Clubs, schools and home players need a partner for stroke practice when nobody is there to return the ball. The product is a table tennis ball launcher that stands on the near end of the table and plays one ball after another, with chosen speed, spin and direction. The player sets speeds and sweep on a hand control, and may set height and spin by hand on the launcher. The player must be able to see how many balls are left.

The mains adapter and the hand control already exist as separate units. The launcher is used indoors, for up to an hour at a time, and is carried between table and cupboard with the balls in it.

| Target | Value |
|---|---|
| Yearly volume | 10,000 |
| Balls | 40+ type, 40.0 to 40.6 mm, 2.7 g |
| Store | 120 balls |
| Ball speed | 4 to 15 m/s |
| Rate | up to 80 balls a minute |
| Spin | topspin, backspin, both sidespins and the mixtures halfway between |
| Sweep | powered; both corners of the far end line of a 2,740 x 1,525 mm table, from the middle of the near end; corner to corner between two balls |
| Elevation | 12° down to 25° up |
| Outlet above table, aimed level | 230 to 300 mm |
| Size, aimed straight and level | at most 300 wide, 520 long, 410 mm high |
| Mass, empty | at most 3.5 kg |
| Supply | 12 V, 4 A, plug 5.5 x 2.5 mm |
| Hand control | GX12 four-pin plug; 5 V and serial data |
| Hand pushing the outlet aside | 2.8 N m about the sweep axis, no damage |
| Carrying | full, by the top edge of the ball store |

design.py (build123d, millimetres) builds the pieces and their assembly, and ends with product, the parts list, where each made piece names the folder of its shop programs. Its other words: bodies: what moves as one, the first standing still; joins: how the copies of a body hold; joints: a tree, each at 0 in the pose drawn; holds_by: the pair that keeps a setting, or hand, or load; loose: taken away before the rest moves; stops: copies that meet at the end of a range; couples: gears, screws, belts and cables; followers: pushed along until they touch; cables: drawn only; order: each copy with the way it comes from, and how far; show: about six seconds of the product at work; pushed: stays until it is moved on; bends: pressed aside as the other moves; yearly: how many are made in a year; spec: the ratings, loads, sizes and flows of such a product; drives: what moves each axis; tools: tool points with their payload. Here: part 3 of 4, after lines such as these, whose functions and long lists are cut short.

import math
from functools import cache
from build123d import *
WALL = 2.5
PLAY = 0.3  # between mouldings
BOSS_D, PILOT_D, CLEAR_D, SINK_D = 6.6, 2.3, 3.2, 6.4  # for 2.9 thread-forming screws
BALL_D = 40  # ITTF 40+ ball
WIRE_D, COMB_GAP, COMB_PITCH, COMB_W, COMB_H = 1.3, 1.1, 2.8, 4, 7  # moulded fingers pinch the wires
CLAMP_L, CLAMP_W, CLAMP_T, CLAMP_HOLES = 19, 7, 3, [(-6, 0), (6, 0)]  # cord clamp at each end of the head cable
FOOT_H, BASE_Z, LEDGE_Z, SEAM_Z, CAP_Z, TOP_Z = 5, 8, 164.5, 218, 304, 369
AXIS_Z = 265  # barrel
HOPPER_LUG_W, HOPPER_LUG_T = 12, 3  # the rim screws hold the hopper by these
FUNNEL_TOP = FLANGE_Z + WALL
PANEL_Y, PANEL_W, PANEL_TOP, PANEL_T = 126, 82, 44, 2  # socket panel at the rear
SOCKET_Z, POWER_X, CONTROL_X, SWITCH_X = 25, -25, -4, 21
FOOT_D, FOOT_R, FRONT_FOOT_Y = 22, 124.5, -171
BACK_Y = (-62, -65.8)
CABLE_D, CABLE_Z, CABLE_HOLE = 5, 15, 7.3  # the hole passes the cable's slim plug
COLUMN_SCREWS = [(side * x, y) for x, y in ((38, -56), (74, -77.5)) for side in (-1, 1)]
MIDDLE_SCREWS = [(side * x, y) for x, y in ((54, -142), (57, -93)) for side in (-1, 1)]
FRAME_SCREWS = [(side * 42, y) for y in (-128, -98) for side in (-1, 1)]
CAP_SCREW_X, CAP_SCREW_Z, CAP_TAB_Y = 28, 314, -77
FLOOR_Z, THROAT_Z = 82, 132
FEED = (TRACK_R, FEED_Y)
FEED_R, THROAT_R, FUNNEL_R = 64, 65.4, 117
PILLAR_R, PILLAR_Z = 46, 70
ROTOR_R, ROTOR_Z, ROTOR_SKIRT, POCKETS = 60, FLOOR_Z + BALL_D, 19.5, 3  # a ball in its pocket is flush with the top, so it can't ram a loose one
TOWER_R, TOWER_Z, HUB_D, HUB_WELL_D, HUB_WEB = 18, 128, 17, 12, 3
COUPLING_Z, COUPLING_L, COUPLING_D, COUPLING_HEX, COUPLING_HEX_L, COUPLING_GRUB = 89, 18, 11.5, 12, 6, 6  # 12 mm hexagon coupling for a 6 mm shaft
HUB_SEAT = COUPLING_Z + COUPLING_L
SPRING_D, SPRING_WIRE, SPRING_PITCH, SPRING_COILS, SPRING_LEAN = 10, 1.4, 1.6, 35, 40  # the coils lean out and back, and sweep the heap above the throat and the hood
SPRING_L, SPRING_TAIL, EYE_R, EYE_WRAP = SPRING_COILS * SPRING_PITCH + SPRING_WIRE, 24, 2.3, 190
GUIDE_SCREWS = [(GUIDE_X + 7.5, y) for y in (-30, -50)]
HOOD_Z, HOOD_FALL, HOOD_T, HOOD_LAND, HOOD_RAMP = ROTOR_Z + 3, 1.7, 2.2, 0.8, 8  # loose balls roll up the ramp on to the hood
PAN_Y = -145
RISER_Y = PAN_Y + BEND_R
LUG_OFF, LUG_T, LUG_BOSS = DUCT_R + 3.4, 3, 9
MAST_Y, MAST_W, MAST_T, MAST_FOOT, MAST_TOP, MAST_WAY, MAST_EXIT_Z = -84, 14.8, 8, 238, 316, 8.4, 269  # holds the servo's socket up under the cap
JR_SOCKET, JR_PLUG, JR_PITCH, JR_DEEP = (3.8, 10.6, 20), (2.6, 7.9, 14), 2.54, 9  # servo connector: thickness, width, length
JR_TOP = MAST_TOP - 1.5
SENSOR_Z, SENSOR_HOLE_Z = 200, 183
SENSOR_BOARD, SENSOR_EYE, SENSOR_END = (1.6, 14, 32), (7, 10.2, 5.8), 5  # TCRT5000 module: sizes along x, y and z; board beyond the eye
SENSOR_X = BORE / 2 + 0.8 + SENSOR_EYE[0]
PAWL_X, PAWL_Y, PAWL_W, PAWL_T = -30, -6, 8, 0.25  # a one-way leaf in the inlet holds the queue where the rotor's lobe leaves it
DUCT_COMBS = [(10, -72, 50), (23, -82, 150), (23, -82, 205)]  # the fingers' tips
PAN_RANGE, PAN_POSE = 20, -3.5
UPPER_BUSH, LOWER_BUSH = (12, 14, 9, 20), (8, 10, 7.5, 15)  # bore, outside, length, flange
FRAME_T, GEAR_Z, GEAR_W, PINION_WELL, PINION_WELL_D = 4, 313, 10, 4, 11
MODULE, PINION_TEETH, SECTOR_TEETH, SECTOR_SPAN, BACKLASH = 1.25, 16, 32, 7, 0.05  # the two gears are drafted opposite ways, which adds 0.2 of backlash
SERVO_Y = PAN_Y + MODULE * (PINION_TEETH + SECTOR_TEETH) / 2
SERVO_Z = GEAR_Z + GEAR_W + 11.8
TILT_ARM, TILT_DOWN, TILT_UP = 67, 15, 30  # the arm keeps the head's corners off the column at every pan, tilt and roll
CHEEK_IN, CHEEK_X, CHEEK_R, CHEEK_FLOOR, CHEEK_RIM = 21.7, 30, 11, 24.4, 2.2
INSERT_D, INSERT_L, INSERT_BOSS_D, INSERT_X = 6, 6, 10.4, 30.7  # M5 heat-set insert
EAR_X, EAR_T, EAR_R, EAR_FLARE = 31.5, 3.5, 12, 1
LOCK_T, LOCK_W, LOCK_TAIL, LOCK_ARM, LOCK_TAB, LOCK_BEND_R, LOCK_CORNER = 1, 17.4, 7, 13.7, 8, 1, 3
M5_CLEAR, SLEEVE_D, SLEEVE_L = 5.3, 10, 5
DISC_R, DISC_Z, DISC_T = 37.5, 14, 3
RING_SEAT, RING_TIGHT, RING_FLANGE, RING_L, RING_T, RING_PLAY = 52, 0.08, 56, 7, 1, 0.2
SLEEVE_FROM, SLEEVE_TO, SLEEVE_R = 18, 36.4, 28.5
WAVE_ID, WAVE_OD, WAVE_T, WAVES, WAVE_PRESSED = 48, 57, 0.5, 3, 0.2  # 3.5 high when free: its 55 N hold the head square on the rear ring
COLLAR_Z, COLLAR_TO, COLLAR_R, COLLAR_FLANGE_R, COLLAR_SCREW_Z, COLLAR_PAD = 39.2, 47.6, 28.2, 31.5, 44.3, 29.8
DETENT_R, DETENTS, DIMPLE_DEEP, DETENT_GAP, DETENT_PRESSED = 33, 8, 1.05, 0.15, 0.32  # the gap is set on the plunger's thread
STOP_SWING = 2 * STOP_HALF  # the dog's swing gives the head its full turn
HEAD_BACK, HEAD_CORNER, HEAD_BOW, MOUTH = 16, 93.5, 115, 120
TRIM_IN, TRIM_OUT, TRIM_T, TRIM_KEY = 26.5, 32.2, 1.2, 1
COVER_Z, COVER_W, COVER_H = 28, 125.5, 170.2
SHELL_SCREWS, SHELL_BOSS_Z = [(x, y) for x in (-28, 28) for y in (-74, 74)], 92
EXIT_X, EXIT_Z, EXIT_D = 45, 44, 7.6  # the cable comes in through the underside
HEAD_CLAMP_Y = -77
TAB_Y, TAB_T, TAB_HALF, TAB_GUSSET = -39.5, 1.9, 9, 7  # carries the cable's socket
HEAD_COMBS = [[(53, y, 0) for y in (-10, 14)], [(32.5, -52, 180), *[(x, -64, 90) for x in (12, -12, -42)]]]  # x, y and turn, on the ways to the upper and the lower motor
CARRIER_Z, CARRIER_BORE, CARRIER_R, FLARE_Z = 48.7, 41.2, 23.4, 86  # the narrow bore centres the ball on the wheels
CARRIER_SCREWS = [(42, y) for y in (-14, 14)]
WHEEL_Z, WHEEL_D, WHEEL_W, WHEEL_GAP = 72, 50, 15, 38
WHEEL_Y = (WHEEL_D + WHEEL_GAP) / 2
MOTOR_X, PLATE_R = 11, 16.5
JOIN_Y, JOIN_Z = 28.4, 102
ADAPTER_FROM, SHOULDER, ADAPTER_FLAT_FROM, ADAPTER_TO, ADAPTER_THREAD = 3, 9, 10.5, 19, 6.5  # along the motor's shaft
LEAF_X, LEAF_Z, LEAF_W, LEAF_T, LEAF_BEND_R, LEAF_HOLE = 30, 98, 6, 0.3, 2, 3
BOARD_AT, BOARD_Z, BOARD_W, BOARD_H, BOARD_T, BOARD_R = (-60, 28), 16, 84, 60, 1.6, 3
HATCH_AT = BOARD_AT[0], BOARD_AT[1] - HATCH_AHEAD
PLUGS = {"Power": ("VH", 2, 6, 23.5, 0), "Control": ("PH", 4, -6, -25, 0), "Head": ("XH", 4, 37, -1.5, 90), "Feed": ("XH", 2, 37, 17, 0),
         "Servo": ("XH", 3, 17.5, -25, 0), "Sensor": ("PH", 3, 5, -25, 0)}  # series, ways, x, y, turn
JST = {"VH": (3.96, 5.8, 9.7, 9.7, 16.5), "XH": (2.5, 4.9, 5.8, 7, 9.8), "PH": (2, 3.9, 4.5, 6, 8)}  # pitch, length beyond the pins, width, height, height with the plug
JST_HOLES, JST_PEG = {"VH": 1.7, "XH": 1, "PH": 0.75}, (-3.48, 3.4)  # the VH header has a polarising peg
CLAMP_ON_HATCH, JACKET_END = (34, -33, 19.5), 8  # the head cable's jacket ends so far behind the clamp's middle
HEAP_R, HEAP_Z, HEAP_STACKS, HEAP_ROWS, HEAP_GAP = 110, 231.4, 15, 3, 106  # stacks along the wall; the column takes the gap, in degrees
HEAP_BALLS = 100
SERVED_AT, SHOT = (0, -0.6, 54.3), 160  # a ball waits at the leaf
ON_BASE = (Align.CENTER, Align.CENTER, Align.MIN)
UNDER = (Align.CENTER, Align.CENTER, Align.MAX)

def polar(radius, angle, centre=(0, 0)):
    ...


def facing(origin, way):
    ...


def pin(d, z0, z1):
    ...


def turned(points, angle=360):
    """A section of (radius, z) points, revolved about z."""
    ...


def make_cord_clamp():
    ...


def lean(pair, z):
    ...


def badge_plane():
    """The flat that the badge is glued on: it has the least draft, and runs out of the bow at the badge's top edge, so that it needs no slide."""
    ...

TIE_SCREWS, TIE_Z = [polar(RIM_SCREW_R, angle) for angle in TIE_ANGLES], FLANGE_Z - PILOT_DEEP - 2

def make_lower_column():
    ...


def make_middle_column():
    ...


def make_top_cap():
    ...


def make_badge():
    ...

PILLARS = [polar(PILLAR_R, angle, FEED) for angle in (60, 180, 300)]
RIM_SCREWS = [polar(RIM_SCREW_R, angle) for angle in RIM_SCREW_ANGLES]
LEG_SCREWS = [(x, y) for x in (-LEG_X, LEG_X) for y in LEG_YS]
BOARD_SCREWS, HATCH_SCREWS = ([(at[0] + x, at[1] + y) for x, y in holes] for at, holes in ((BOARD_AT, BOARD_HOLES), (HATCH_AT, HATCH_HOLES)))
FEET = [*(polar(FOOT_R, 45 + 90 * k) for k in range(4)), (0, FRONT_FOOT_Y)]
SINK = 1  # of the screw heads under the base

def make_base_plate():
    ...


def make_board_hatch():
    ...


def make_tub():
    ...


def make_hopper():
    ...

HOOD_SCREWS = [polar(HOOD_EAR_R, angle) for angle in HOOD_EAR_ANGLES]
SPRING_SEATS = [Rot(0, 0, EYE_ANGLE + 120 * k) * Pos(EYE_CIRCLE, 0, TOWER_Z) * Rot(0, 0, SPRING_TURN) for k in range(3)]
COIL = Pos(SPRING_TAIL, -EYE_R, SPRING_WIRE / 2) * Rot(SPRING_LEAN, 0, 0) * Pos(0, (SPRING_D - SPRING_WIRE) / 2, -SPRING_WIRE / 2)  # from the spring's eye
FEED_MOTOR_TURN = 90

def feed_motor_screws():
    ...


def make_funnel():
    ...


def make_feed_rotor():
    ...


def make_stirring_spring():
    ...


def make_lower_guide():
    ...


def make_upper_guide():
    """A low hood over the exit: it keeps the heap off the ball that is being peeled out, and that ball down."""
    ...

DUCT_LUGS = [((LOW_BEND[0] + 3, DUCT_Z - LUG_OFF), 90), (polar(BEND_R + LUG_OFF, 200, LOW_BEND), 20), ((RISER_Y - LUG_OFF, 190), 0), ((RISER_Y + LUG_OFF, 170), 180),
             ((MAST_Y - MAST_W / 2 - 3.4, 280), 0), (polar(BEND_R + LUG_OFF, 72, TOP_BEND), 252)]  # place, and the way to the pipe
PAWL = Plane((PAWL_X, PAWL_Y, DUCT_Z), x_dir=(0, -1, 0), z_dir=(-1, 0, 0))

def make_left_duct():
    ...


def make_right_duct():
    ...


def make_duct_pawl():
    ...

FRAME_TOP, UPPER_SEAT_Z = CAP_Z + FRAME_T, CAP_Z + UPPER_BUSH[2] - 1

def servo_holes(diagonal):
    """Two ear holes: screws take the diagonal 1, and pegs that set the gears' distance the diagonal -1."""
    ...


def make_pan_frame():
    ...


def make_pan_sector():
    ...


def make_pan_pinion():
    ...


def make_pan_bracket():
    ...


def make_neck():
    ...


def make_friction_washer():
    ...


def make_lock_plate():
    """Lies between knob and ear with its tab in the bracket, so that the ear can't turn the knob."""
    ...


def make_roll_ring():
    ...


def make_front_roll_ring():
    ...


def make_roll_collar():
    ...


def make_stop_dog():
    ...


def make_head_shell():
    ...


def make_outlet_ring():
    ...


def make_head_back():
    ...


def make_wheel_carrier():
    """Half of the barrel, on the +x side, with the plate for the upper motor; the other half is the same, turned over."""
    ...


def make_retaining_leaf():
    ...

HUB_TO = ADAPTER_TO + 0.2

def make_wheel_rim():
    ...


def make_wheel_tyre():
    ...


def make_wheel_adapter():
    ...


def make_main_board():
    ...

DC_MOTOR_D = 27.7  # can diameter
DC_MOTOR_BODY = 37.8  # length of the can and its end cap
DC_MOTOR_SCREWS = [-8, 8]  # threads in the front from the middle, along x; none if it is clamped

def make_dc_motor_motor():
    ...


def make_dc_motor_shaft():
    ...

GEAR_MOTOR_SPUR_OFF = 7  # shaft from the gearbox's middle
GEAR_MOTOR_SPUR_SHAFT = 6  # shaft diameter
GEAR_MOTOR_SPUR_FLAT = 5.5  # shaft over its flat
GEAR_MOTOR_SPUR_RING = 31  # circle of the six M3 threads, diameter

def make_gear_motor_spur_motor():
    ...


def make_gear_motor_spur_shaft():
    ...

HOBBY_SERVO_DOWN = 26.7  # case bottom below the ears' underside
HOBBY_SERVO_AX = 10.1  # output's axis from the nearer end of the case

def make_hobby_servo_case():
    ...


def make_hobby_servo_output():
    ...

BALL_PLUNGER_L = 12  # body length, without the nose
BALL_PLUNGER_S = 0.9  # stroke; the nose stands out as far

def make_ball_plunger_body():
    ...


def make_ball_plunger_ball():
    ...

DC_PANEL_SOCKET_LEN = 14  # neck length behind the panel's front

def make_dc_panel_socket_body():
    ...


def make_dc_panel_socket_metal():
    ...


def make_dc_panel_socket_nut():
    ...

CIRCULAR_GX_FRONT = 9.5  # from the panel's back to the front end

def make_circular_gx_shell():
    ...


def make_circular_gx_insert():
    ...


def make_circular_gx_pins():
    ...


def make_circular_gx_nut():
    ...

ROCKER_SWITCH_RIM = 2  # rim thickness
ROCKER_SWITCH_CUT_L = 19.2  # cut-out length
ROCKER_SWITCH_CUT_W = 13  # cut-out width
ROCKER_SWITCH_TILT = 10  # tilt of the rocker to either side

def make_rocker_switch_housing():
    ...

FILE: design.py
def make_rocker_switch_rocker():
    r, slope = ROCKER_SWITCH_CUT_L / 2 - 1.3, math.tan(math.radians(ROCKER_SWITCH_TILT))
    top = ROCKER_SWITCH_RIM / 2 + 0.3  # height of the V's bottom above the pivot
    with BuildPart() as level:
        with BuildSketch(Plane.XZ):
            Circle(r)
            Polygon((0, top), (r, top + r * slope), (r, -2), (-r, -2), (-r, top + r * slope), align=None, mode=Mode.INTERSECT)
        extrude(amount=ROCKER_SWITCH_CUT_W / 2 - 1, both=True)
        with Locations(Location((0, 0, 0), (90, 0, 0))):
            Cylinder(0.6, ROCKER_SWITCH_CUT_W - 0.9)
        with BuildSketch(Plane(Location((0.55 * r, 0, top + 0.55 * r * slope), (0, -ROCKER_SWITCH_TILT, 0)))):
            Rectangle(r * 0.4, 0.6)  # I: on
        extrude(amount=-0.2, mode=Mode.SUBTRACT)
        with BuildSketch(Plane(Location((-0.55 * r, 0, top + 0.55 * r * slope), (0, ROCKER_SWITCH_TILT, 0)))):
            Circle(r * 0.2)  # O: off
            Circle(r * 0.2 - 0.5, mode=Mode.SUBTRACT)
        extrude(amount=-0.2, mode=Mode.SUBTRACT)
    with BuildPart() as rocker:
        with Locations(Location((0, 0, ROCKER_SWITCH_RIM / 2), (0, -ROCKER_SWITCH_TILT, 0))):
            add(level.part)
    return rocker.part


THUMB_SCREW_D = 5  # thread diameter, major
THUMB_SCREW_PITCH = 0.8  # thread pitch, coarse
THUMB_SCREW_L = 12  # length under the head or collar
THUMB_SCREW_HEAD = 20  # head diameter
THUMB_SCREW_K = 4  # height of the knurled disc
THUMB_SCREW_H = 11.5  # height over the seat, with the collar
THUMB_SCREW_COLLAR = 10  # collar diameter; hidden in the disc in the low form
THUMB_SCREW_N = 57  # grooves of the knurl


def make_thumb_screw_screw():
    top = (Align.CENTER, Align.CENTER, Align.MAX)
    with BuildPart() as screw:
        with Locations((0, 0, THUMB_SCREW_H)):
            Cylinder(THUMB_SCREW_HEAD / 2, THUMB_SCREW_K, align=top)
        chamfer(screw.edges(), THUMB_SCREW_K * 0.12)
        with Locations((0, 0, THUMB_SCREW_H - THUMB_SCREW_K / 2)), PolarLocations(THUMB_SCREW_HEAD / 2, THUMB_SCREW_N):
            Box(0.6, 0.6, THUMB_SCREW_K, rotation=(0, 0, 45), mode=Mode.SUBTRACT)  # straight knurl
        with Locations((0, 0, THUMB_SCREW_H - THUMB_SCREW_K / 2)):
            Cylinder(THUMB_SCREW_COLLAR / 2, THUMB_SCREW_H - THUMB_SCREW_K / 2, align=top)
        Cylinder(THUMB_SCREW_D / 2, THUMB_SCREW_L, align=top)
        chamfer(screw.faces().sort_by(Axis.Z)[0].edges(), THUMB_SCREW_PITCH * 0.6)
    return screw.part


SNAP_SOCKET_THREAD = 8  # pitch 0.5
SNAP_SOCKET_FLATS = 7  # across the thread's two flats
SNAP_SOCKET_L = 7  # length behind the flange
SNAP_SOCKET_FLANGE = 10.5  # flange diameter
SNAP_SOCKET_FLANGE_H = 1.5  # flange height
SNAP_SOCKET_PANEL = 2  # panel thickness as drawn
SNAP_SOCKET_NUT = 10  # nut across flats
SNAP_SOCKET_NUT_H = 2  # nut height
SNAP_SOCKET_PC = 3.4  # circle of the four solder cups
SNAP_SOCKET_CUP = 2.5  # their length
SNAP_PLUG_NOSE = 5.2  # diameter of the part that enters the socket
SNAP_PLUG_NOSE_L = 6.5  # its length
SNAP_PLUG_D = 7  # grip diameter
SNAP_PLUG_L = 24  # grip length, with the cable's sleeve


def make_snap_socket():
    with BuildPart() as socket:
        add(pin(SNAP_SOCKET_THREAD, -SNAP_SOCKET_L, 0))
        Box(SNAP_SOCKET_THREAD + 1, SNAP_SOCKET_FLATS, 2 * SNAP_SOCKET_L, mode=Mode.INTERSECT)
        add(pin(SNAP_SOCKET_FLANGE, 0, SNAP_SOCKET_FLANGE_H))
        add(pin(SNAP_PLUG_NOSE, SNAP_SOCKET_FLANGE_H - SNAP_PLUG_NOSE_L, SNAP_SOCKET_FLANGE_H), mode=Mode.SUBTRACT)  # key, latch and pins are left out
        chamfer(socket.faces().sort_by(Axis.Z)[-1].edges(), 0.4)
        with PolarLocations(SNAP_SOCKET_PC / 2, 4, 45):
            add(pin(1, -SNAP_SOCKET_L - SNAP_SOCKET_CUP, -SNAP_SOCKET_L))
    return socket.part


def make_snap_socket_nut():
    with BuildPart() as nut:
        with BuildSketch(Plane.XY.offset(-SNAP_SOCKET_PANEL)):
            RegularPolygon(SNAP_SOCKET_NUT / 2, 6, major_radius=False)
            Circle(SNAP_SOCKET_THREAD / 2, mode=Mode.SUBTRACT)
        extrude(amount=-SNAP_SOCKET_NUT_H)
    return nut.part


def make_snap_plug():
    nose, grip = SNAP_PLUG_NOSE / 2, SNAP_PLUG_D / 2
    with BuildPart() as body:
        add(turned([(0, -SNAP_PLUG_NOSE_L), (nose - 0.4, -SNAP_PLUG_NOSE_L), (nose, 0.4 - SNAP_PLUG_NOSE_L), (nose, 0), (grip - 0.5, 0), (grip, 0.5),
                    (grip, SNAP_PLUG_L - 4), (CABLE_D / 2 + 0.3, SNAP_PLUG_L), (0, SNAP_PLUG_L)]))
    return body.part


def make_jr_socket():
    with BuildPart() as socket:
        Box(*JR_SOCKET, align=UNDER)
        Box(*JR_PLUG[:2], JR_DEEP, align=UNDER, mode=Mode.SUBTRACT)  # key and pins are left out
    return socket.part


def make_jr_plug():
    with BuildPart() as housing:
        Box(*JR_PLUG, align=ON_BASE)
        with Locations((0, 0, JR_PLUG[2])), GridLocations(1, JR_PITCH, 1, 3):
            Box(1.8, 1.8, 3, align=UNDER, mode=Mode.SUBTRACT)
    return housing.part


def make_ball_sensor():
    """Its board lies on x = 0, and its eye looks toward -x."""
    with BuildPart() as module:
        with Locations((0, 0, SENSOR_END)):
            Box(*SENSOR_BOARD, align=(Align.MIN, Align.CENTER, Align.MAX))
        Box(*SENSOR_EYE, align=(Align.MAX, Align.CENTER, Align.CENTER))
        with Locations((SENSOR_BOARD[0], 0, -7)):  # trimmer
            Box(4.5, 6.5, 6.5, align=(Align.MIN, Align.CENTER, Align.CENTER))
        with Locations(facing((0, 0, SENSOR_HOLE_Z - SENSOR_Z), (1, 0, 0))):
            add(pin(3, 0, SENSOR_BOARD[0]), mode=Mode.SUBTRACT)
    return module.part


def make_wave_washer():
    rise = (COLLAR_Z - SLEEVE_TO - RING_T + WAVE_PRESSED - WAVE_T) / 2
    with BuildPart() as washer:
        with BuildLine() as rims:
            for d in (WAVE_ID, WAVE_OD):
                Spline([(*polar(d / 2, angle), rise * (1 + math.cos(math.radians(WAVES * angle)))) for angle in range(0, 360, 10)], periodic=True)
        extrude(Face.make_surface_from_curves(*rims.edges()), amount=WAVE_T, dir=(0, 0, 1))
    return washer.part


def make_pan_screw(d, length, head_d, head_h, point):
    """A pan head screw with a cross recess; point is the length of its tip's cone."""
    tip = 0.1 * d if point > 1 else d / 2 - point
    with BuildPart() as screw:
        add(turned([(0, -length), (tip, -length), (d / 2, point - length), (d / 2, 0), (head_d / 2, 0), (head_d / 2, head_h), (0, head_h)]))
        fillet(screw.faces().sort_by(Axis.Z)[-1].edges(), 0.5 * head_h)
        with Locations((0, 0, head_h)), PolarLocations(0, 2, 0, 180):
            Box(0.5 * head_d, 0.12 * head_d, 0.6 * head_h, align=UNDER, mode=Mode.SUBTRACT)
    return screw.part


def make_washer_screw():
    with BuildPart() as screw:  # ISO 10644 M3 x 6, with its captive washer
        with Locations((0, 0, 0.5)):
            add(make_pan_screw(3, 6, 5.6, 2.4, 0.35))
        Cylinder(3.5, 0.5, align=ON_BASE)
    return screw.part


def make_button_screw():
    with BuildPart() as screw:  # ISO 7380 M5 x 10
        add(turned([(0, -10), (1.9, -10), (2.5, -9.4), (2.5, 0), (4.75, 0), (4.75, 0.4), (4.3, 1.1), (1.9, 2.75), (0, 2.75)]))
        with BuildSketch(Plane.XY.offset(2.75)):
            RegularPolygon(1.5, 6, major_radius=False)
        extrude(amount=-2, mode=Mode.SUBTRACT)
    return screw.part


def make_set_screw():
    with BuildPart() as screw:  # ISO 4026 M4 x 4
        add(turned([(0, -4), (1.55, -4), (2, -3.5), (2, 0), (0, 0)]))
        with BuildSketch():
            RegularPolygon(1, 6, major_radius=False)
        extrude(amount=-1.5, mode=Mode.SUBTRACT)
    return screw.part


def make_insert():
    with BuildPart() as insert:
        add(pin(INSERT_D, -INSERT_L, 0))
        add(pin(5, -INSERT_L, 0), mode=Mode.SUBTRACT)
    return insert.part


def make_ring(bore, outside, high):
    with BuildPart() as ring:
        add(turned([(bore / 2, 0), (outside / 2, 0), (outside / 2, high), (bore / 2, high)]))
    return ring.part

def make_flanged_bush(bore, outside, length, flange):
    with BuildPart() as bush:
        add(turned([(bore / 2, 1 - length), (outside / 2 - 0.3, 1 - length), (outside / 2, 1.5 - length), (outside / 2, 0), (flange / 2, 0), (flange / 2, 1), (bore / 2 + 0.3, 1), (bore / 2, 0.7)]))
    return bush.part


def make_coupling():
    shank = COUPLING_L - COUPLING_HEX_L
    with BuildPart() as coupling:
        Cylinder(COUPLING_D / 2, shank, align=ON_BASE)
        with BuildSketch(Plane.XY.offset(shank)):
            RegularPolygon(COUPLING_HEX / 2, 6, major_radius=False)
        extrude(amount=COUPLING_HEX_L)
        add(pin(GEAR_MOTOR_SPUR_SHAFT + 0.04, 0, shank), mode=Mode.SUBTRACT)
        add(pin(4, shank, COUPLING_L), mode=Mode.SUBTRACT)  # M4, for the rotor's screw
        with Locations(facing((0, 0, COUPLING_GRUB), (-1, 0, 0))):
            add(pin(4, 0, COUPLING_D), mode=Mode.SUBTRACT)  # M4, on the shaft's flat
    return coupling.part


def make_foot():
    with BuildPart() as foot:
        Cone(FOOT_D / 2 - 1, FOOT_D / 2, FOOT_H, align=UNDER)
        fillet(foot.edges().group_by(Axis.Z)[0], 1.5)
    return foot.part


def jst_plan(name, wall):
    series, ways = PLUGS[name][:2]
    pitch, ends, width = JST[series][:3]
    with BuildSketch() as plan:
        Rectangle(pitch * (ways - 1) + ends - 2 * wall, width - 2 * wall)
        if wall:
            with GridLocations(pitch * (ways - 1), 1, 2, 1), Locations((0, wall - width / 2)):  # keys
                Rectangle(2.6 - 2 * wall, 2 * wall)
    return plan.sketch


def make_header(name):
    series, ways = PLUGS[name][:2]
    pitch, _, _, high, _ = JST[series]
    with BuildPart() as header:
        extrude(jst_plan(name, 0), amount=high)
        extrude(Pos(0, 0, 2) * jst_plan(name, 0.75), amount=high, mode=Mode.SUBTRACT)
        with GridLocations(pitch, 1, ways, 1):  # solder tails
            Box(0.62 * JST_HOLES[series], 0.62 * JST_HOLES[series], 3.4, align=UNDER)
    return header.part


def make_plug(name):
    series, ways = PLUGS[name][:2]
    pitch, _, _, _, high = JST[series]
    with BuildPart() as housing:
        extrude(Pos(0, 0, 2) * jst_plan(name, 0.75), amount=high - 2)
        extrude(Pos(0, 0, high - 0.8) * jst_plan(name, 0), amount=0.8)
        with Locations((0, 0, high)), GridLocations(pitch, 1, ways, 1):
            Box(0.8 * pitch, pitch, 3, align=UNDER, mode=Mode.SUBTRACT)
    return housing.part


def make_ball():
    with BuildPart() as ball:
        Sphere(BALL_D / 2)
    return ball.part


# ======== Where things stand
PANNED = Pos(0, PAN_Y) * Rot(0, 0, PAN_POSE)
PAN_ENDS, PINION_POSE = [side * PAN_RANGE - PAN_POSE for side in (-1, 1)], -PAN_POSE * SECTOR_TEETH / PINION_TEETH
BRACKET = PANNED * Location(Plane((0, 0, AXIS_Z), x_dir=(1, 0, 0), z_dir=(0, -1, 0)))
HEAD = BRACKET * Pos(0, 0, TILT_ARM)
HEAD_SOCKET = HEAD * Location(Plane((EXIT_X, TAB_Y - SNAP_SOCKET_PANEL / 2, EXIT_Z), x_dir=(0, 0, 1), z_dir=(0, -1, 0)))
HALVES = [HEAD, HEAD * Rot(0, 0, 180)]
MOTORS = [half * Location(Plane((MOTOR_X, WHEEL_Y, WHEEL_Z), x_dir=(0, 1, 0), z_dir=(-1, 0, 0))) for half in HALVES]
LEAF = HEAD * Location(Plane((LEAF_X, 0, LEAF_Z), x_dir=(0, 0, -1), z_dir=(1, 0, 0)))
RIGHT, LEFT = (HEAD * Location(Plane((0, 0, 0), x_dir=(0, 0, 1), z_dir=(side, 0, 0))) for side in (1, -1))
PLUNGER = HEAD * facing((0, DETENT_R, DISC_Z + DISC_T + DETENT_GAP), (0, 0, -1))
ROTOR_TURN = 35
ROTOR = Pos(*FEED) * Rot(0, 0, ROTOR_TURN)
FEED_MOTOR = Pos(*FEED, FLOOR_Z - WALL) * Rot(0, 0, FEED_MOTOR_TURN)
SERVO = Pos(0, SERVO_Y, SERVO_Z) * Rot(180, 0, 0)
POWER, CONTROL, SWITCH = (Location(Plane((x, y, SOCKET_Z), x_dir=(1, 0, 0), z_dir=(0, 1, 0))) for x, y in ((POWER_X, PANEL_Y), (CONTROL_X, PANEL_Y - PANEL_T), (SWITCH_X, PANEL_Y)))
CLAMPS = [Pos(*HATCH_AT) * Pos(CLAMP_ON_HATCH), HEAD * Pos(EXIT_X, HEAD_CLAMP_Y, EXIT_Z)]  # on the cable's axis
FLIP = Rot(180, 0, 0)
UP, DOWN, FRONT, REAR, EAST, WEST = (0, 0, 1), (0, 0, -1), (0, -1, 0), (0, 1, 0), (1, 0, 0), (-1, 0, 0)
AHEAD, TO_RIGHT, BEHIND, TO_LEFT = ((*polar(1, PAN_POSE + angle), 0) for angle in (-90, 0, 90, 180))  # these turn with the pan


def spot(frame, x, y, z):
    return tuple(round(v, 2) for v in (frame * Pos(x, y, z)).position)


def ball_heap():
    """Stacks stand along the hopper's wall; each of the other balls lies in the lowest hollow that is left."""
    r = BALL_D / 2
    over = lambda gap, z, reach: z + math.sqrt(reach**2 - max(gap, 0) ** 2) if gap < reach else 0
    slope = [((FEED[0] * (1 - t), FEED[1] * (1 - t)), THROAT_R + t * (FUNNEL_R - THROAT_R), THROAT_Z + t * (FUNNEL_TOP - THROAT_Z)) for t in (k / 80 for k in range(81))]
    spring = [SPRING_SEATS[0].position, *((SPRING_SEATS[0] * COIL * Pos(0, 0, SPRING_L * k / 20)).position for k in range(21))]
    floor = lambda p: max(HOOD_Z + HOOD_T + r, *(over(wide - math.dist(p, centre), z, r) for centre, wide, z in slope),
                          *(over(abs(math.dist(p, FEED) - math.hypot(c.X, c.Y)), c.Z, r + SPRING_D / 2 + PLAY) for c in spring))  # the balls in the springs' way are left out
    balls = [(*polar(HEAP_R, HEAP_GAP / 2 - 90 + k * (360 - HEAP_GAP) / (HEAP_STACKS - 1)), HEAP_Z + r * (2 * row + 1 - k % 2)) for k in range(HEAP_STACKS) for row in range(HEAP_ROWS)]
    balls = [ball for ball in balls if all(math.dist(ball, (*place, FUNNEL_TOP + HOPPER_LUG_T)) > r + BOSS_D for place in RIM_SCREWS)]  # none lies on a lug
    rests = {(x, y): floor((x, y)) for x in range(-80, 81, 2) for y in range(BACK_Y[0] + BALL_D // 2, 81, 2)}
    for k in range(HEAP_BALLS):
        if k == len(balls):
            place = min(rests, key=rests.get)
            balls.append((*place, rests[place]))
        rests = {p: max(z, over(math.dist(p, balls[k][:2]), balls[k][2], BALL_D)) for p, z in rests.items()}
    return sorted(balls, key=lambda ball: ball[2])


def copies(name, count, first=1):
    return [f"{name}-{k}" for k in range(first, first + count)]


def put(names, way, travel):
    return {"put": [names] if isinstance(names, str) else names, "from": way, "travel": travel}


def motor_steps(k, out, back):
    """The adapter is pressed on while the shaft's rear end is held; then the motor goes on its half of the carrier, from the side out."""
    return [{"put": [f"Wheel carrier-{k}"]}, {"group": f"motor {k}", "steps": [{"put": [f"Wheel motor-{k}", f"Wheel motor shaft-{k}"]}, put(f"Wheel adapter-{k}", back, 25)]},
            put(f"@motor {k}", out, 30), put(copies("Wheel motor screw", 2, 2 * k - 1), back, 20)]


def wheel_steps(k, back):
    """A wheel goes on, and is changed, with the barrel closed."""
    return [{"group": f"wheel {k}", "steps": [{"put": [f"Wheel rim-{k}"]}, put(f"Wheel tyre-{k}", back, 20)]},  # the tyre is moulded on its rim, not pushed on
            put(f"@wheel {k}", back, 30), put(f"Wheel screw-{k}", back, 15)]


def run(body, start, end, *points):
    """A cable's way on one body: it sets out along start and arrives along end."""
    ways = [start, *(tuple(round(v, 2) for v in ((Vector(b) - Vector(a)).normalized() + (Vector(c) - Vector(b)).normalized()).normalized()) for a, b, c in zip(points, points[1:], points[2:])), end]
    return [[body, point, way] for point, way in zip(points, ways)]


def header_place(name):
    return Pos(*BOARD_AT, BOARD_Z + BOARD_T) * Location(PLUGS[name][2:4], PLUGS[name][4])


def plug(name, way=None, above=0, behind=0):
    """Where a wire enters one way of a plug, counted from 0, or a point above it."""
    series, ways = PLUGS[name][:2]
    return spot(header_place(name), 0 if way is None else (way - (ways - 1) / 2) * JST[series][0], behind, JST[series][4] + above)


def cable(d, colour, *runs):
    return {"d": d, "finish": f"{colour} plastic", "through": [point for part in runs for point in part]}


def head_core(k, colour):
    """One core of the head cable, from the board's plug to the end of the jacket."""
    aside = (k - 1.5) * WIRE_D
    x, z = polar(1.1, 135 + 90 * k)
    way = [(-aside, 30, 24), (-aside, 20, 8), (x, JACKET_END, z)]
    return cable(WIRE_D, colour, run("frame", UP, FRONT, plug("Head", k), plug("Head", k, 8), *[spot(CLAMPS[0], *point) for point in way]))


def motor_core(k, side):
    """One wire from the head's socket to a terminal of a wheel motor: pinched in its combs, without slack."""
    cup = spot(HEAD_SOCKET, *polar(SNAP_SOCKET_PC / 2, (2 * k - 1) * (90 - 45 * side)), -SNAP_SOCKET_L - SNAP_SOCKET_CUP)
    end = spot(MOTORS[k], side * DC_MOTOR_D * 0.33, 0, -DC_MOTOR_BODY - 3)
    y, z = WHEEL_Y + side * DC_MOTOR_D * 0.33, COVER_Z + WALL + COMB_H - 2.2 + side * WIRE_D / 2
    combs = [(*polar(step, turn + 90, (x, row)), z) for x, row, turn in HEAD_COMBS[k] for step in (-COMB_W, COMB_W)]
    upper = [(EXIT_X + 4, -23, z + 6), *combs, (52.5, y - 4, 46), (52, y, 62)]
    lower = [(42.5, -24.5, z + 8), (38, -22.5, z + 7), (33.5, -27, z + 5), (32.5, -37, z + 1), *combs[:2], (27, -62.5, z + 1), *combs[2:], (-52, -y - 4, 46), (-52, -y, 62)]
    return cable(WIRE_D, "red" if side > 0 else "black", run("head", UP, AHEAD, cup, *[spot(HEAD, *point) for point in (lower if k else upper)], end))


def through_comb(k):
    tip, y, z = DUCT_COMBS[k]
    return [(tip - 2 * WIRE_D, y, z + step) for step in (-COMB_W, COMB_W)]


def duct_core(name, k, colour, slot, more, *last):
    """One wire of a flat lead that is laid with the duct: from the board through the arch, and up the combs' front (-1) or rear (1) slots."""
    way = [(-34, -12, 48), (-12, -34, 42), (5, -59, 33), *through_comb(0), (16, -74, 74), (27, -78, 100), (26, -81, 126), *through_comb(1), *more]
    return cable(WIRE_D, colour, run("frame", UP, UP, plug(name, k), plug(name, k, 8), *[(x + (k - 1) * WIRE_D, y + slot * COMB_PITCH / 2, z) for x, y, z in way], *last))


def servo_cores(k, colour):
    """One wire of the extension up to the mast's socket, and of the servo's own lead from there."""
    aside, y = (k - 1) * WIRE_D, MAST_Y + (k - 1) * JR_PITCH
    top = JR_TOP - JR_DEEP + JR_PLUG[2]
    loop = [(0, y, top), (0, y, top + 8), (12, MAST_Y + aside, 345), (36 + aside, MAST_Y - 4 + aside, 351), (44 + aside, SERVO_Y + 11, 354), (28, SERVO_Y - aside, 357)]
    return [duct_core("Servo", k, colour, 1, [*through_comb(2), (18, -85, 234)], (10, MAST_Y + aside, MAST_EXIT_Z - 11), (3, MAST_Y + aside, MAST_EXIT_Z),
                      (0, y, MAST_EXIT_Z + 12), (0, y, JR_TOP - JR_SOCKET[2])),
            cable(WIRE_D, colour, run("frame", UP, WEST, *loop, spot(SERVO, HOBBY_SERVO_AX, aside, 4 - HOBBY_SERVO_DOWN)))]


def sensor_core(k, colour):
    end = SENSOR_X + SENSOR_BOARD[0] / 2, RISER_Y + (k - 1) * JR_PITCH, SENSOR_Z + SENSOR_END - SENSOR_BOARD[2]
    return duct_core("Sensor", k, colour, -1, [(26, -89, 162)], end)


def serve(k, aim):
    """The head aims, the rotor pushes the k-th ball between the wheels, and the next one takes its place."""
    drives = lambda balls: {"feed": balls * 360 / POCKETS, "upper wheel": -1080 * balls, "lower wheel": -720 * balls}
    return [{"move": {**aim, **drives(k - 0.25)}, "seconds": 1.4}, {"move": {"shot": SHOT, **drives(k)}, "seconds": 0.35, "steady": True}, {"move": {"shot": 0}, "seconds": 0.04}]


def threads(d, pitch, *spans, male=False):
    return [{"male": male, "d": d, "pitch": pitch, "from": a, "to": b} for a, b in spans]


def made(folder, material, finish, **more):
    return {"folder": folder, "material": material, "finish": finish, **more}


def unit(name, material, finish, grams, **more):
    return {"bought": name, "material": material, "finish": finish, "grams": grams, **more}


if __name__ == "__main__":
    screw, short_screw, big_screw = make_pan_screw(2.9, 9.5, 5.5, 2.4, 2.3), make_pan_screw(2.9, 6.5, 5.5, 2.4, 2.3), make_pan_screw(3.5, 9.5, 6.6, 2.9, 2.8)
    m3x5, m3x6, m2_5x5 = make_pan_screw(3, 5, 5.6, 2.4, 0.35), make_pan_screw(3, 6, 5.6, 2.4, 0.35), make_pan_screw(2.5, 5, 5, 2.1, 0.3)
    collar_screw, m4x8 = make_pan_screw(3, 8, 5.3, 2.1, 0.3), make_pan_screw(4, 8, 8, 3.1, 0.45)
    long_screw, wheel_screw = make_pan_screw(2.9, 13, 5.5, 2.4, 2.3), make_washer_screw()
    foot, spring, insert, clamp = make_foot(), make_stirring_spring(), make_insert(), make_cord_clamp()
    carrier, motor, shaft = make_wheel_carrier(), make_dc_motor_motor(), make_dc_motor_shaft()
    adapter, rim, tyre, ball = make_wheel_adapter(), make_wheel_rim(), make_wheel_tyre(), make_ball()
    assembly = Compound(children=[
        Pos() * make_base_plate(),  # Base plate-1
        *[Pos(x, y, FOOT_H) * foot for x, y in FEET],  # Foot
        Pos(*HATCH_AT) * make_board_hatch(),  # Board hatch-1
        *[Pos(x, y, FOOT_H + SINK) * FLIP * screw for x, y in HATCH_SCREWS],  # Hatch screw
        Pos(*BOARD_AT, BOARD_Z) * make_main_board(),  # Main board-1
        *[Pos(x, y, BOARD_Z + BOARD_T) * screw for x, y in BOARD_SCREWS],  # Board screw
        header_place("Power") * make_header("Power"),  # Power header-1
        header_place("Power") * make_plug("Power"),  # Power plug-1
        header_place("Control") * make_header("Control"),  # Control header-1
        header_place("Control") * make_plug("Control"),  # Control plug-1
        header_place("Head") * make_header("Head"),  # Head header-1
        header_place("Head") * make_plug("Head"),  # Head plug-1
        header_place("Feed") * make_header("Feed"),  # Feed header-1
        header_place("Feed") * make_plug("Feed"),  # Feed plug-1
        header_place("Servo") * make_header("Servo"),  # Servo header-1
        header_place("Servo") * make_plug("Servo"),  # Servo plug-1
        header_place("Sensor") * make_header("Sensor"),  # Sensor header-1
        header_place("Sensor") * make_plug("Sensor"),  # Sensor plug-1
        POWER * make_dc_panel_socket_body(),  # Power socket-1
        POWER * make_dc_panel_socket_metal(),  # Power socket contacts-1
        POWER * make_dc_panel_socket_nut(),  # Power socket nut-1
        CONTROL * make_circular_gx_shell(),  # Control socket-1
        CONTROL * make_circular_gx_insert(),  # Control socket insert-1
        CONTROL * make_circular_gx_pins(),  # Control socket pins-1
        CONTROL * make_circular_gx_nut(),  # Control socket nut-1
        SWITCH * make_rocker_switch_housing(),  # Power switch-1
        SWITCH * make_rocker_switch_rocker(),  # Power switch rocker-1
        *[place * Pos(0, 0, CABLE_D / 2) * clamp for place in CLAMPS],  # Cord clamp
        *[place * Pos(x, y, CABLE_D / 2 + CLAMP_T) * screw for place in CLAMPS for x, y in CLAMP_HOLES],  # Clamp screw
        Pos() * make_left_duct(),  # Left duct-1
        Pos() * make_right_duct(),  # Right duct-1
        *[facing((-LUG_T, *place), WEST) * screw for place, _ in DUCT_LUGS],  # Duct screw
        Location(PAWL) * make_duct_pawl(),  # Duct pawl-1
        Location(PAWL.offset(PAWL_T)) * short_screw,  # Pawl screw-1
        Pos(0, MAST_Y, JR_TOP) * make_jr_socket(),  # Servo socket-1
        Pos(0, MAST_Y, JR_TOP - JR_DEEP) * make_jr_plug(),  # Servo lead plug-1
        Pos(SENSOR_X, RISER_Y, SENSOR_Z) * make_ball_sensor(),  # Ball sensor-1
        facing((SENSOR_X + SENSOR_BOARD[0], RISER_Y, SENSOR_HOLE_Z), EAST) * short_screw,  # Sensor screw-1
        Pos() * make_lower_column(),  # Lower column-1
        *[Pos(x, y, FOOT_H + SINK) * FLIP * screw for x, y in LEG_SCREWS + COLUMN_SCREWS],  # Base screw
        Location(badge_plane()) * make_badge(),  # Badge-1
        Pos() * make_tub(),  # Tub-1
        Pos() * make_funnel(),  # Funnel-1
        *[Pos(x, y, PILLAR_Z - WALL) * FLIP * screw for x, y in PILLARS],  # Pillar screw
        *[Pos(x, y, FUNNEL_TOP) * screw for x, y in TIE_SCREWS],  # Funnel screw
        FEED_MOTOR * make_gear_motor_spur_motor(),  # Feed motor-1
        FEED_MOTOR * Rot(0, 0, ROTOR_TURN) * make_gear_motor_spur_shaft(),  # Feed motor shaft-1
        *[Pos(*FEED) * Pos(x, y, FLOOR_Z) * m3x5 for x, y in feed_motor_screws()],  # Feed motor screw
        ROTOR * make_feed_rotor(),  # Feed rotor-1
        ROTOR * Pos(0, 0, COUPLING_Z) * make_coupling(),  # Rotor coupling-1
        ROTOR * facing((GEAR_MOTOR_SPUR_SHAFT / 2 - GEAR_MOTOR_SPUR_FLAT - 4, 0, COUPLING_Z + COUPLING_GRUB), WEST) * make_set_screw(),  # Rotor set screw-1
        ROTOR * Pos(0, 0, HUB_SEAT + HUB_WEB) * m4x8,  # Rotor screw-1
        *[ROTOR * seat * spring for seat in SPRING_SEATS],  # Stirring spring
        *[ROTOR * seat * Pos(0, 0, SPRING_WIRE) * screw for seat in SPRING_SEATS],  # Spring screw
        Pos(*FEED) * make_lower_guide(),  # Lower guide-1
        Pos(*FEED) * make_upper_guide(),  # Upper guide-1
        *[Pos(*FEED) * Pos(x, y, z + WALL) * screw for places, z in ((GUIDE_SCREWS, FLOOR_Z), (HOOD_SCREWS, HOOD_Z)) for x, y in places],  # Guide screw
        Pos() * make_hopper(),  # Hopper-1
        *[Pos(x, y, FUNNEL_TOP + HOPPER_LUG_T) * long_screw for x, y in RIM_SCREWS],  # Hopper screw
        Pos() * make_middle_column(),  # Middle column-1
        *[Pos(x, y, SEAM_Z + WALL) * screw for x, y in MIDDLE_SCREWS],  # Column screw
        Pos() * make_top_cap(),  # Top cap-1
        *[facing((x, lean(BACK_Y, CAP_SCREW_Z) - 0.6, CAP_SCREW_Z), REAR) * screw for x in (-CAP_SCREW_X, CAP_SCREW_X)],  # Cap screw
        Pos(0, PAN_Y, SEAM_Z) * make_flanged_bush(*LOWER_BUSH),  # Lower pan bush-1
        Pos(0, PAN_Y, CAP_Z) * FLIP * make_flanged_bush(*UPPER_BUSH),  # Upper pan bush-1
        Pos() * make_pan_frame(),  # Pan frame-1
        *[Pos(x, y, FRAME_TOP - SINK) * screw for x, y in FRAME_SCREWS],  # Frame screw
        SERVO * make_hobby_servo_case(),  # Pan servo-1
        SERVO * Rot(0, 0, 90 - PINION_POSE) * make_hobby_servo_output(),  # Pan servo output-1
        *[Pos(x, y, SERVO_Z) * big_screw for x, y in servo_holes(1)],  # Servo screw
        Pos(0, SERVO_Y, GEAR_Z) * Rot(0, 0, PINION_POSE - 90) * make_pan_pinion(),  # Pan pinion-1
        Pos(0, SERVO_Y, GEAR_Z + PINION_WELL) * FLIP * m3x6,  # Pinion screw-1
        BRACKET * make_pan_bracket(),  # Pan bracket-1
        PANNED * Pos(0, 0, GEAR_Z) * Rot(0, 0, 90) * make_pan_sector(),  # Pan sector-1
        Pos(0, PAN_Y, GEAR_Z + GEAR_W) * make_pan_screw(4.2, 13, 8, 3.5, 3.4),  # Sector screw-1
        *[side * Pos(0, 0, INSERT_X) * insert for side in (RIGHT, LEFT)],  # Tilt insert
        RIGHT * Pos(0, 0, CHEEK_X) * make_friction_washer(),  # Friction washer-1
        RIGHT * Pos(0, 0, EAR_X + EAR_T) * Rot(0, 0, 180) * make_lock_plate(),  # Lock plate-1
        RIGHT * Pos(0, 0, EAR_X + EAR_T + LOCK_T) * make_thumb_screw_screw(),  # Tilt knob-1
        LEFT * Pos(0, 0, INSERT_X) * make_ring(M5_CLEAR, SLEEVE_D, SLEEVE_L),  # Tilt sleeve-1
        LEFT * Pos(0, 0, INSERT_X + SLEEVE_L) * make_button_screw(),  # Tilt screw-1
        HEAD * make_neck(),  # Neck-1
        HEAD * make_roll_collar(),  # Roll collar-1
        *[half * facing((COLLAR_PAD, 0, COLLAR_SCREW_Z), EAST) * collar_screw for half in HALVES],  # Collar screw
        HEAD * Pos(0, 0, SLEEVE_FROM - RING_T) * make_roll_ring(),  # Roll ring-1
        HEAD * Pos(0, 0, SLEEVE_TO + RING_T) * FLIP * make_front_roll_ring(),  # Front roll ring-1
        HEAD * Pos(0, 0, SLEEVE_TO + RING_T) * make_wave_washer(),  # Wave washer-1
        HEAD * make_stop_dog(),  # Stop dog-1
        HEAD * make_head_back(),  # Head back-1
        PLUNGER * make_ball_plunger_body(),  # Detent-1
        PLUNGER * Pos(0, 0, -DETENT_PRESSED) * make_ball_plunger_ball(),  # Detent ball-1
        *[half * carrier for half in HALVES],  # Wheel carrier
        *[half * facing((LUG_T, JOIN_Y, JOIN_Z), EAST) * screw for half in HALVES],  # Barrel screw
        *[half * Pos(x, y, CARRIER_Z + WALL + 0.03) * screw for half in HALVES for x, y in CARRIER_SCREWS],  # Carrier screw
        LEAF * make_retaining_leaf(),  # Retaining leaf-1
        LEAF * Pos(0, 0, LEAF_T) * short_screw,  # Leaf screw-1
        *[place * motor for place in MOTORS],  # Wheel motor
        *[place * shaft for place in MOTORS],  # Wheel motor shaft
        *[place * Pos(x, 0, WALL) * m2_5x5 for place in MOTORS for x in DC_MOTOR_SCREWS],  # Wheel motor screw
        *[place * adapter for place in MOTORS],  # Wheel adapter
        *[place * rim for place in MOTORS],  # Wheel rim
        *[place * tyre for place in MOTORS],  # Wheel tyre
        *[place * Pos(0, 0, HUB_TO) * wheel_screw for place in MOTORS],  # Wheel screw
        HEAD * make_head_shell(),  # Head shell-1
        HEAD * Pos(0, 0, MOUTH - TRIM_T) * make_outlet_ring(),  # Outlet ring-1
        HEAD_SOCKET * make_snap_socket(),  # Head socket-1
        HEAD_SOCKET * make_snap_socket_nut(),  # Head socket nut-1
        HEAD_SOCKET * Pos(0, 0, SNAP_SOCKET_FLANGE_H) * make_snap_plug(),  # Head cable plug-1
        *[HEAD * Pos(x, y, SHELL_BOSS_Z - WALL) * FLIP * screw for x, y in SHELL_SCREWS],  # Shell screw
        *[Pos(place) * ball for place in ball_heap()],  # Ball
        HEAD * Pos(SERVED_AT) * ball,  # Served ball-1
    ])

WHITE, BLACK = "#f1f1ef plastic", "#17171a plastic"
WHEEL_MOTOR, FEED_GEAR_MOTOR = "small brushed DC motor 385, 12 V, 9500 rpm", "gear motor 37 mm, 12 V, 35 rpm, 0.7 N m"
PAN_SERVO, DETENT = "hobby servo standard 55 g, metal gears, 1 N m, 150 mm lead", "ball plunger M5 x 12, slot, steel, 6 to 12 N, with locking patch"
POWER_SOCKET, CONTROL_SOCKET = "DC barrel socket, panel 5.5 x 2.5, M12, 24 V 5 A", "GX aviation connector, 12 mm panel socket, 4 pins, 125 V, 5 A"
SNAP_SOCKET = "subminiature snap-in circular connector, panel socket M8 x 0.5, 4 pins, keyed, 3 A"
POWER_SWITCH = "rectangular rocker switch 21 x 15, cut-out 19.2 x 13, 1-pole, 6 A"
WHEEL_PARTS = ("Wheel motor shaft", "Wheel adapter", "Wheel rim", "Wheel tyre", "Wheel screw")

product = {
    "name": "Table tennis ball launcher",
    "yearly": 10000,
    "pieces": {
        "Base plate": made("base_plate", "ABS", BLACK),
        "Board hatch": made("board_hatch", "ABS", BLACK),
        "Tub": made("tub", "ABS", WHITE),
        "Hopper": made("hopper", "PC", "#0c0907 clear plastic"),
        "Lower column": made("lower_column", "ABS", WHITE),
        "Middle column": made("middle_column", "ABS", WHITE),
        "Top cap": made("top_cap", "ABS", WHITE),
        "Badge": made("badge", "stainless steel 430", "stainless steel"),
        "Funnel": made("funnel", "ABS", WHITE),
        "Feed rotor": made("feed_rotor", "acetal (POM)", "#e6e2d6 plastic"),
        "Stirring spring": made("stirring_spring", "spring steel", "steel"),
        "Lower guide": made("lower_guide", "ABS", BLACK),
        "Upper guide": made("upper_guide", "ABS", BLACK),
        "Left duct": made("left_duct", "ABS", BLACK),
        "Right duct": made("right_duct", "ABS", BLACK),
        "Duct pawl": made("duct_pawl", "spring steel", "blackened steel", flexible=True),
        "Cord clamp": made("cord_clamp", "PA6", BLACK),
        "Pan frame": made("pan_frame", "acetal (POM)", BLACK),
        "Pan sector": made("pan_sector", "acetal (POM)", "#e6e2d6 plastic"),
        "Pan pinion": made("pan_pinion", "PA6", "#d9d2b8 plastic"),
        "Pan bracket": made("pan_bracket", "acetal (POM)", BLACK),
        "Friction washer": made("friction_washer", "rubber NBR", "black rubber"),
        "Lock plate": made("lock_plate", "stainless steel 304", "stainless steel"),
        "Neck": made("neck", "acetal (POM)", BLACK),
        "Roll ring": made("roll_ring", "PTFE", "white plastic"),
        "Front roll ring": made("front_roll_ring", "PTFE", "white plastic"),
        "Roll collar": made("roll_collar", "ABS", BLACK),
        "Stop dog": made("stop_dog", "acetal (POM)", "#e6e2d6 plastic"),
        "Head back": made("head_back", "ABS", WHITE, threads=threads(5, 0.8, ((0, DETENT_R, SLEEVE_FROM), (0, DETENT_R, COVER_Z + WALL)))),
        "Wheel carrier": made("wheel_carrier", "ABS", BLACK),
        "Retaining leaf": made("retaining_leaf", "spring steel", "blackened steel", flexible=True),
        "Wheel adapter": made("wheel_adapter", "brass C360", "brass", threads=threads(3, 0.5, ((0, 0, ADAPTER_TO), (0, 0, ADAPTER_TO - ADAPTER_THREAD)))),
        "Wheel rim": made("wheel_rim", "ABS", "#e6e2d6 plastic"),
        "Wheel tyre": made("wheel_tyre", "TPE", "dark grey rubber"),
        "Head shell": made("head_shell", "ABS", WHITE),
        "Outlet ring": made("outlet_ring", "ABS", "#6e1219 plastic"),
        "Main board": made("main_board", "FR4", "green plastic"),
        "Feed motor": unit(FEED_GEAR_MOTOR, "steel", "zinc steel", 163, threads=threads(3, 0.5, *[
            [(*polar(GEAR_MOTOR_SPUR_RING / 2, 30 + 60 * k, (0, -GEAR_MOTOR_SPUR_OFF)), z) for z in (0, -3)] for k in range(6)])),
        "Feed motor shaft": unit(FEED_GEAR_MOTOR, "steel", "steel", 7),
        "Rotor coupling": unit("hexagon shaft coupling, bore 6, 12 across flats x 18, M4", "brass", "brass", 12.5, threads=threads(
            4, 0.7, ((0, 0, COUPLING_L), (0, 0, COUPLING_L - COUPLING_HEX_L)), ((-COUPLING_D / 2, 0, COUPLING_GRUB), (-2.5, 0, COUPLING_GRUB)))),
        "Wheel motor": unit(WHEEL_MOTOR, "steel", "zinc steel", 75.2, threads=threads(2.5, 0.45, *[((x, 0, 0), (x, 0, -3)) for x in DC_MOTOR_SCREWS])),
        "Wheel motor shaft": unit(WHEEL_MOTOR, "steel", "steel", 0.48),
        "Pan servo": unit(PAN_SERVO, "pa6, glass-filled", "black plastic", 53.8),
        "Pan servo output": unit(PAN_SERVO, "brass", "brass", 1.2, threads=threads(3, 0.5, ((0, 0, 15.4), (0, 0, 10.6)))),
        "Detent": unit(DETENT, "mild steel", "blackened steel", 1.4, threads=threads(5, 0.8, ((0, 0, -BALL_PLUNGER_L), (0, 0, 0)), male=True)),
        "Detent ball": unit(DETENT, "hardened steel", "hardened steel", 0.11),
        "Power socket": unit(POWER_SOCKET, "pa6, glass-filled", "black plastic", 2, threads=threads(12, 1, ((0, 0, -DC_PANEL_SOCKET_LEN), (0, 0, 0)), male=True)),
        "Power socket contacts": unit(POWER_SOCKET, "brass, nickel-plated", "nickel", 0.55),

        "Power socket nut": unit(POWER_SOCKET, "brass, nickel-plated", "nickel", 2.1, threads=threads(12, 1, ((0, 0, -6.3), (0, 0, -2)))),
        "Control socket": unit(CONTROL_SOCKET, "zinc alloy, nickel plated", "nickel", 5.2, threads=threads(12, 1, ((0, 0, 0), (0, 0, CIRCULAR_GX_FRONT)), male=True)),
        "Control socket insert": unit(CONTROL_SOCKET, "phenolic", "black plastic", 0.6),
        "Control socket pins": unit(CONTROL_SOCKET, "brass, silver plated", "brass", 0.4),
        "Control socket nut": unit(CONTROL_SOCKET, "brass, nickel plated", "nickel", 1, threads=threads(12, 1, ((0, 0, 2), (0, 0, 4)))),
        "Power switch": unit(POWER_SWITCH, "pa66", "black plastic", 2.8),
        "Power switch rocker": unit(POWER_SWITCH, "pa66", "black plastic", 0.9),
        "Tilt knob": unit("knurled thumb screw M5 x 12, with collar, head 20 x 11.5", "stainless steel 303", "stainless steel", 15.7,
                          threads=threads(5, 0.8, ((0, 0, 0), (0, 0, -THUMB_SCREW_L)), male=True)),
        "Tilt sleeve": unit("round spacer M5 x 5, bore 5.3, outside 10, nylon", "pa6", "natural white nylon", 0.32),
        "Lower pan bush": unit("flanged plain bush 8 x 10 x 7.5, flange 15, plastic", "filled pa6 with solid lubricant", "dark grey plastic", 0.45),
        "Upper pan bush": unit("flanged plain bush 12 x 14 x 9, flange 20, plastic", "filled pa6 with solid lubricant", "dark grey plastic", 0.77),
        "Wave washer": unit("wave spring washer 48 x 57 x 0.5, 3 waves, free height 3.5, 55 N at 1.8", "spring steel", "steel", 2.9, flexible=True),
        "Head socket": unit(SNAP_SOCKET, "pa66", "black plastic", 0.9, threads=threads(SNAP_SOCKET_THREAD, 0.5, ((0, 0, 0), (0, 0, -SNAP_SOCKET_L)), male=True)),
        "Head socket nut": unit(SNAP_SOCKET, "brass, nickel-plated", "nickel", 0.6, threads=threads(SNAP_SOCKET_THREAD, 0.5, [(0, 0, -SNAP_SOCKET_PANEL - z) for z in (0, SNAP_SOCKET_NUT_H)])),
        "Head cable plug": unit("subminiature snap-in circular connector, plug of 7 mm moulded on its cable, 4 pins, keyed, 3 A", "pvc", "black plastic", 1.8),
        "Servo socket": unit("JR servo connector, socket of an extension lead, 3 ways, keyed, 3 A", "pa66", "black plastic", 0.7),
        "Servo lead plug": unit("JR servo connector, plug, 3 ways, keyed, 3 A", "pa66", "black plastic", 0.4),
        "Ball sensor": unit("infrared reflective sensor module TCRT5000, 32 x 14, 5 V, with 3-wire lead", "FR4", "blue plastic", 3),
        "Foot": unit("self-adhesive rubber foot 22 x 5, 6 kg", "polyurethane", "black rubber", 1.5),
        **{f"{name} {part}": unit(f"JST {series} connector, {ways} ways, keyed", "pa66", "white plastic", 0.3) for name, (series, ways, *_) in PLUGS.items() for part in ("header", "plug")},
        **{name: unit("table tennis ball 40+", "ABS", "white plastic", 2.7, prop=True) for name in ("Ball", "Served ball")},
        **{f"{name} screw": {"bought": "TAPPING 2.9x9.5"} for name in ("Board", "Hatch", "Duct", "Base", "Pillar", "Funnel", "Guide", "Spring", "Column", "Cap", "Frame", "Barrel", "Carrier", "Shell", "Clamp")},
        "Hopper screw": {"bought": "TAPPING 2.9x13"},
        "Servo screw": {"bought": "TAPPING 3.5x9.5"},
        "Sector screw": {"bought": "TAPPING 4.2x13"},
        **{f"{name} screw": {"bought": "TAPPING 2.9x6.5"} for name in ("Leaf", "Pawl", "Sensor")},
        "Collar screw": unit("thread-forming pan head screw for plastics 3 x 8, blunt end", "steel", "zinc steel", 0.6, threads=threads(3, -1.34, ((0, 0, 0), (0, 0, -8)), male=True)),
        "Rotor screw": {"bought": "ISO7045 M4x8 with locking patch"},
        "Pinion screw": {"bought": "ISO7045 M3x6 with locking patch"},
        "Wheel screw": unit("pan head screw M3 x 6 with captive washer and locking patch, ISO 10644", "steel", "zinc steel", 0.8, threads=threads(3, 0.5, ((0, 0, 0), (0, 0, -5.5)), male=True)),
        "Feed motor screw": {"bought": "ISO7045 M3x5 with locking patch"},
        "Wheel motor screw": {"bought": "ISO7045 M2.5x5 with locking patch"},
        "Rotor set screw": {"bought": "ISO4026 M4x4 with locking patch"},
        "Tilt screw": {"bought": "ISO7380 M5x10 with locking patch"},
        "Tilt insert": {"bought": "INSERT M5x6"},
    },
    "bodies": {
        "frame": ["Base plate-1"],
        "rotor": ["Feed motor shaft-1", "Rotor coupling-1", "Rotor set screw-1", "Feed rotor-1", "Rotor screw-1", *copies("Stirring spring", 3), *copies("Spring screw", 3)],
        "pinion": ["Pan servo output-1", "Pan pinion-1", "Pinion screw-1"],
        "bracket": ["Pan bracket-1", "Pan sector-1", "Sector screw-1", *copies("Tilt insert", 2), "Friction washer-1", "Lock plate-1", "Tilt sleeve-1", "Tilt screw-1",
                    "Tilt knob-1"],  # the knob stands tightened; a hand slackens it half a turn to set the tilt
        "neck": ["Neck-1", "Roll collar-1", "Wave washer-1", *copies("Collar screw", 2)],
        "head": ["Head back-1", "Head shell-1", "Outlet ring-1", "Detent-1", "Retaining leaf-1", "Leaf screw-1", "Roll ring-1", "Front roll ring-1",
                 "Head socket-1", "Head socket nut-1", "Head cable plug-1", "Cord clamp-2", *copies("Clamp screw", 2, 3),
                 *copies("Shell screw", 4), *copies("Carrier screw", 4), *copies("Wheel motor screw", 4),
                 *[name for piece in ("Wheel carrier", "Barrel screw", "Wheel motor") for name in copies(piece, 2)]],
        "upper wheel": [f"{name}-1" for name in WHEEL_PARTS],
        "lower wheel": [f"{name}-2" for name in WHEEL_PARTS],
        "detent ball": ["Detent ball-1"],
        "stop dog": ["Stop dog-1"],
        "rocker": ["Power switch rocker-1"],
        "served ball": ["Served ball-1"],
    },
    "joins": [
        *[[name, "Base plate-1", "glue"] for name in copies("Foot", 5)],
        *[[f"{name} header-1", "Main board-1", "solder"] for name in PLUGS],
        ["Control socket insert-1", "Control socket-1", "press"],
        ["Badge-1", "Lower column-1", "glue"],
        ["Outlet ring-1", "Head shell-1", "glue"],
        ["Power switch-1", "Base plate-1", "snap"],
        *[[name, "Pan bracket-1", "press"] for name in copies("Tilt insert", 2)],  # set in hot
        ["Lower pan bush-1", "Lower column-1", "press"],  # the bracket's shoulders trap both bushes by their flanges
        ["Upper pan bush-1", "Pan frame-1", "press"],
        *[[name, "Head back-1", "press"] for name in ("Roll ring-1", "Front roll ring-1")],  # up to their flanges
        *[[f"Wheel adapter-{k}", f"Wheel motor shaft-{k}", "press"] for k in (1, 2)],
        *[[f"Wheel tyre-{k}", f"Wheel rim-{k}", "overmould"] for k in (1, 2)],
    ],
    "joints": [
        # The feed runs one way. Backward, a ball meets the lower guide's back after 55 degrees or more, so U2 backs off a jam by 30 degrees at most
        {"name": "feed", "type": "hinge", "on": "frame", "moves": "rotor", "at": (*FEED, FLOOR_Z), "axis": UP},
        {"name": "pan", "type": "hinge", "on": "frame", "moves": "bracket", "at": (0, PAN_Y, AXIS_Z), "axis": UP, "range": PAN_ENDS},
        {"name": "pan servo", "type": "hinge", "on": "frame", "moves": "pinion", "at": (0, SERVO_Y, GEAR_Z), "axis": UP},
        {"name": "tilt", "type": "hinge", "on": "bracket", "moves": "neck", "at": spot(HEAD, 0, 0, 0), "axis": TO_LEFT, "range": [-TILT_DOWN, TILT_UP], "holds_by": ["Friction washer-1", "Neck-1"]},
        {"name": "roll", "type": "hinge", "on": "neck", "moves": "head", "at": spot(HEAD, 0, 0, COVER_Z), "axis": AHEAD, "range": [-180, 180], "holds_by": ["Detent ball-1", "Neck-1"]},
        {"name": "upper wheel", "type": "hinge", "on": "head", "moves": "upper wheel", "at": spot(MOTORS[0], 0, 0, 0), "axis": TO_RIGHT},
        {"name": "lower wheel", "type": "hinge", "on": "head", "moves": "lower wheel", "at": spot(MOTORS[1], 0, 0, 0), "axis": TO_LEFT},
        {"name": "detent", "type": "slide", "on": "head", "moves": "detent ball", "at": spot(PLUNGER, 0, 0, 0), "axis": AHEAD, "range": [-DETENT_PRESSED, BALL_PLUNGER_S - DETENT_PRESSED]},
        {"name": "stop dog", "type": "hinge", "on": "head", "moves": "stop dog", "at": spot(HEAD, 0, 0, SLEEVE_TO), "axis": AHEAD, "range": [-STOP_SWING, STOP_SWING]},
        {"name": "switch", "type": "hinge", "on": "frame", "moves": "rocker", "at": spot(SWITCH, 0, 0, 1), "axis": DOWN, "range": [0, 2 * ROCKER_SWITCH_TILT]},
        {"name": "shot", "type": "slide", "on": "head", "moves": "served ball", "at": spot(HEAD, *SERVED_AT), "axis": AHEAD, "range": [0, SHOT], "loose": True},
    ],
    "bends": [["Retaining leaf-1", "Served ball-1"]],
    "stops": [
        {"joint": "tilt", "at": -TILT_DOWN, "between": ["Neck-1", "Pan bracket-1"]},
        {"joint": "tilt", "at": TILT_UP, "between": ["Neck-1", "Pan bracket-1"]},
    ],
    "couples": [{"follows": "pan servo", "drive": "pan", "ratio": -SECTOR_TEETH / PINION_TEETH, "between": ["Pan pinion-1", "Pan sector-1"]}],
    "followers": [
        {"joint": "detent", "between": ["Detent ball-1", "Neck-1"], "toward": -1},
        {"joint": "stop dog", "between": ["Stop dog-1", "Roll collar-1"], "pushed": True},
    ],
    "drives": [
        {"joint": "feed", "by": ["Feed motor-1", "Feed motor shaft-1"], "rated": 0.7, "peak": 0.95, "speed": 180},  # peak: at the driver's 1 A
        {"joint": "pan", "by": ["Pan servo-1", "Pan servo output-1"], "rated": 0.5, "peak": 1.5, "speed": 90},  # the servo at 5 V, through 2:1
        {"joint": "upper wheel", "by": ["Wheel motor-1", "Wheel motor shaft-1"], "rated": 0.008, "peak": 0.017, "speed": 42000},  # peak: at the driver's 1.5 A
        {"joint": "lower wheel", "by": ["Wheel motor-2", "Wheel motor shaft-2"], "rated": 0.008, "peak": 0.017, "speed": 42000},
    ],
    "tools": [{"on": "Head shell-1", "at": spot(HEAD, 0, 0, MOUTH), "payload_kg": 0.003}],
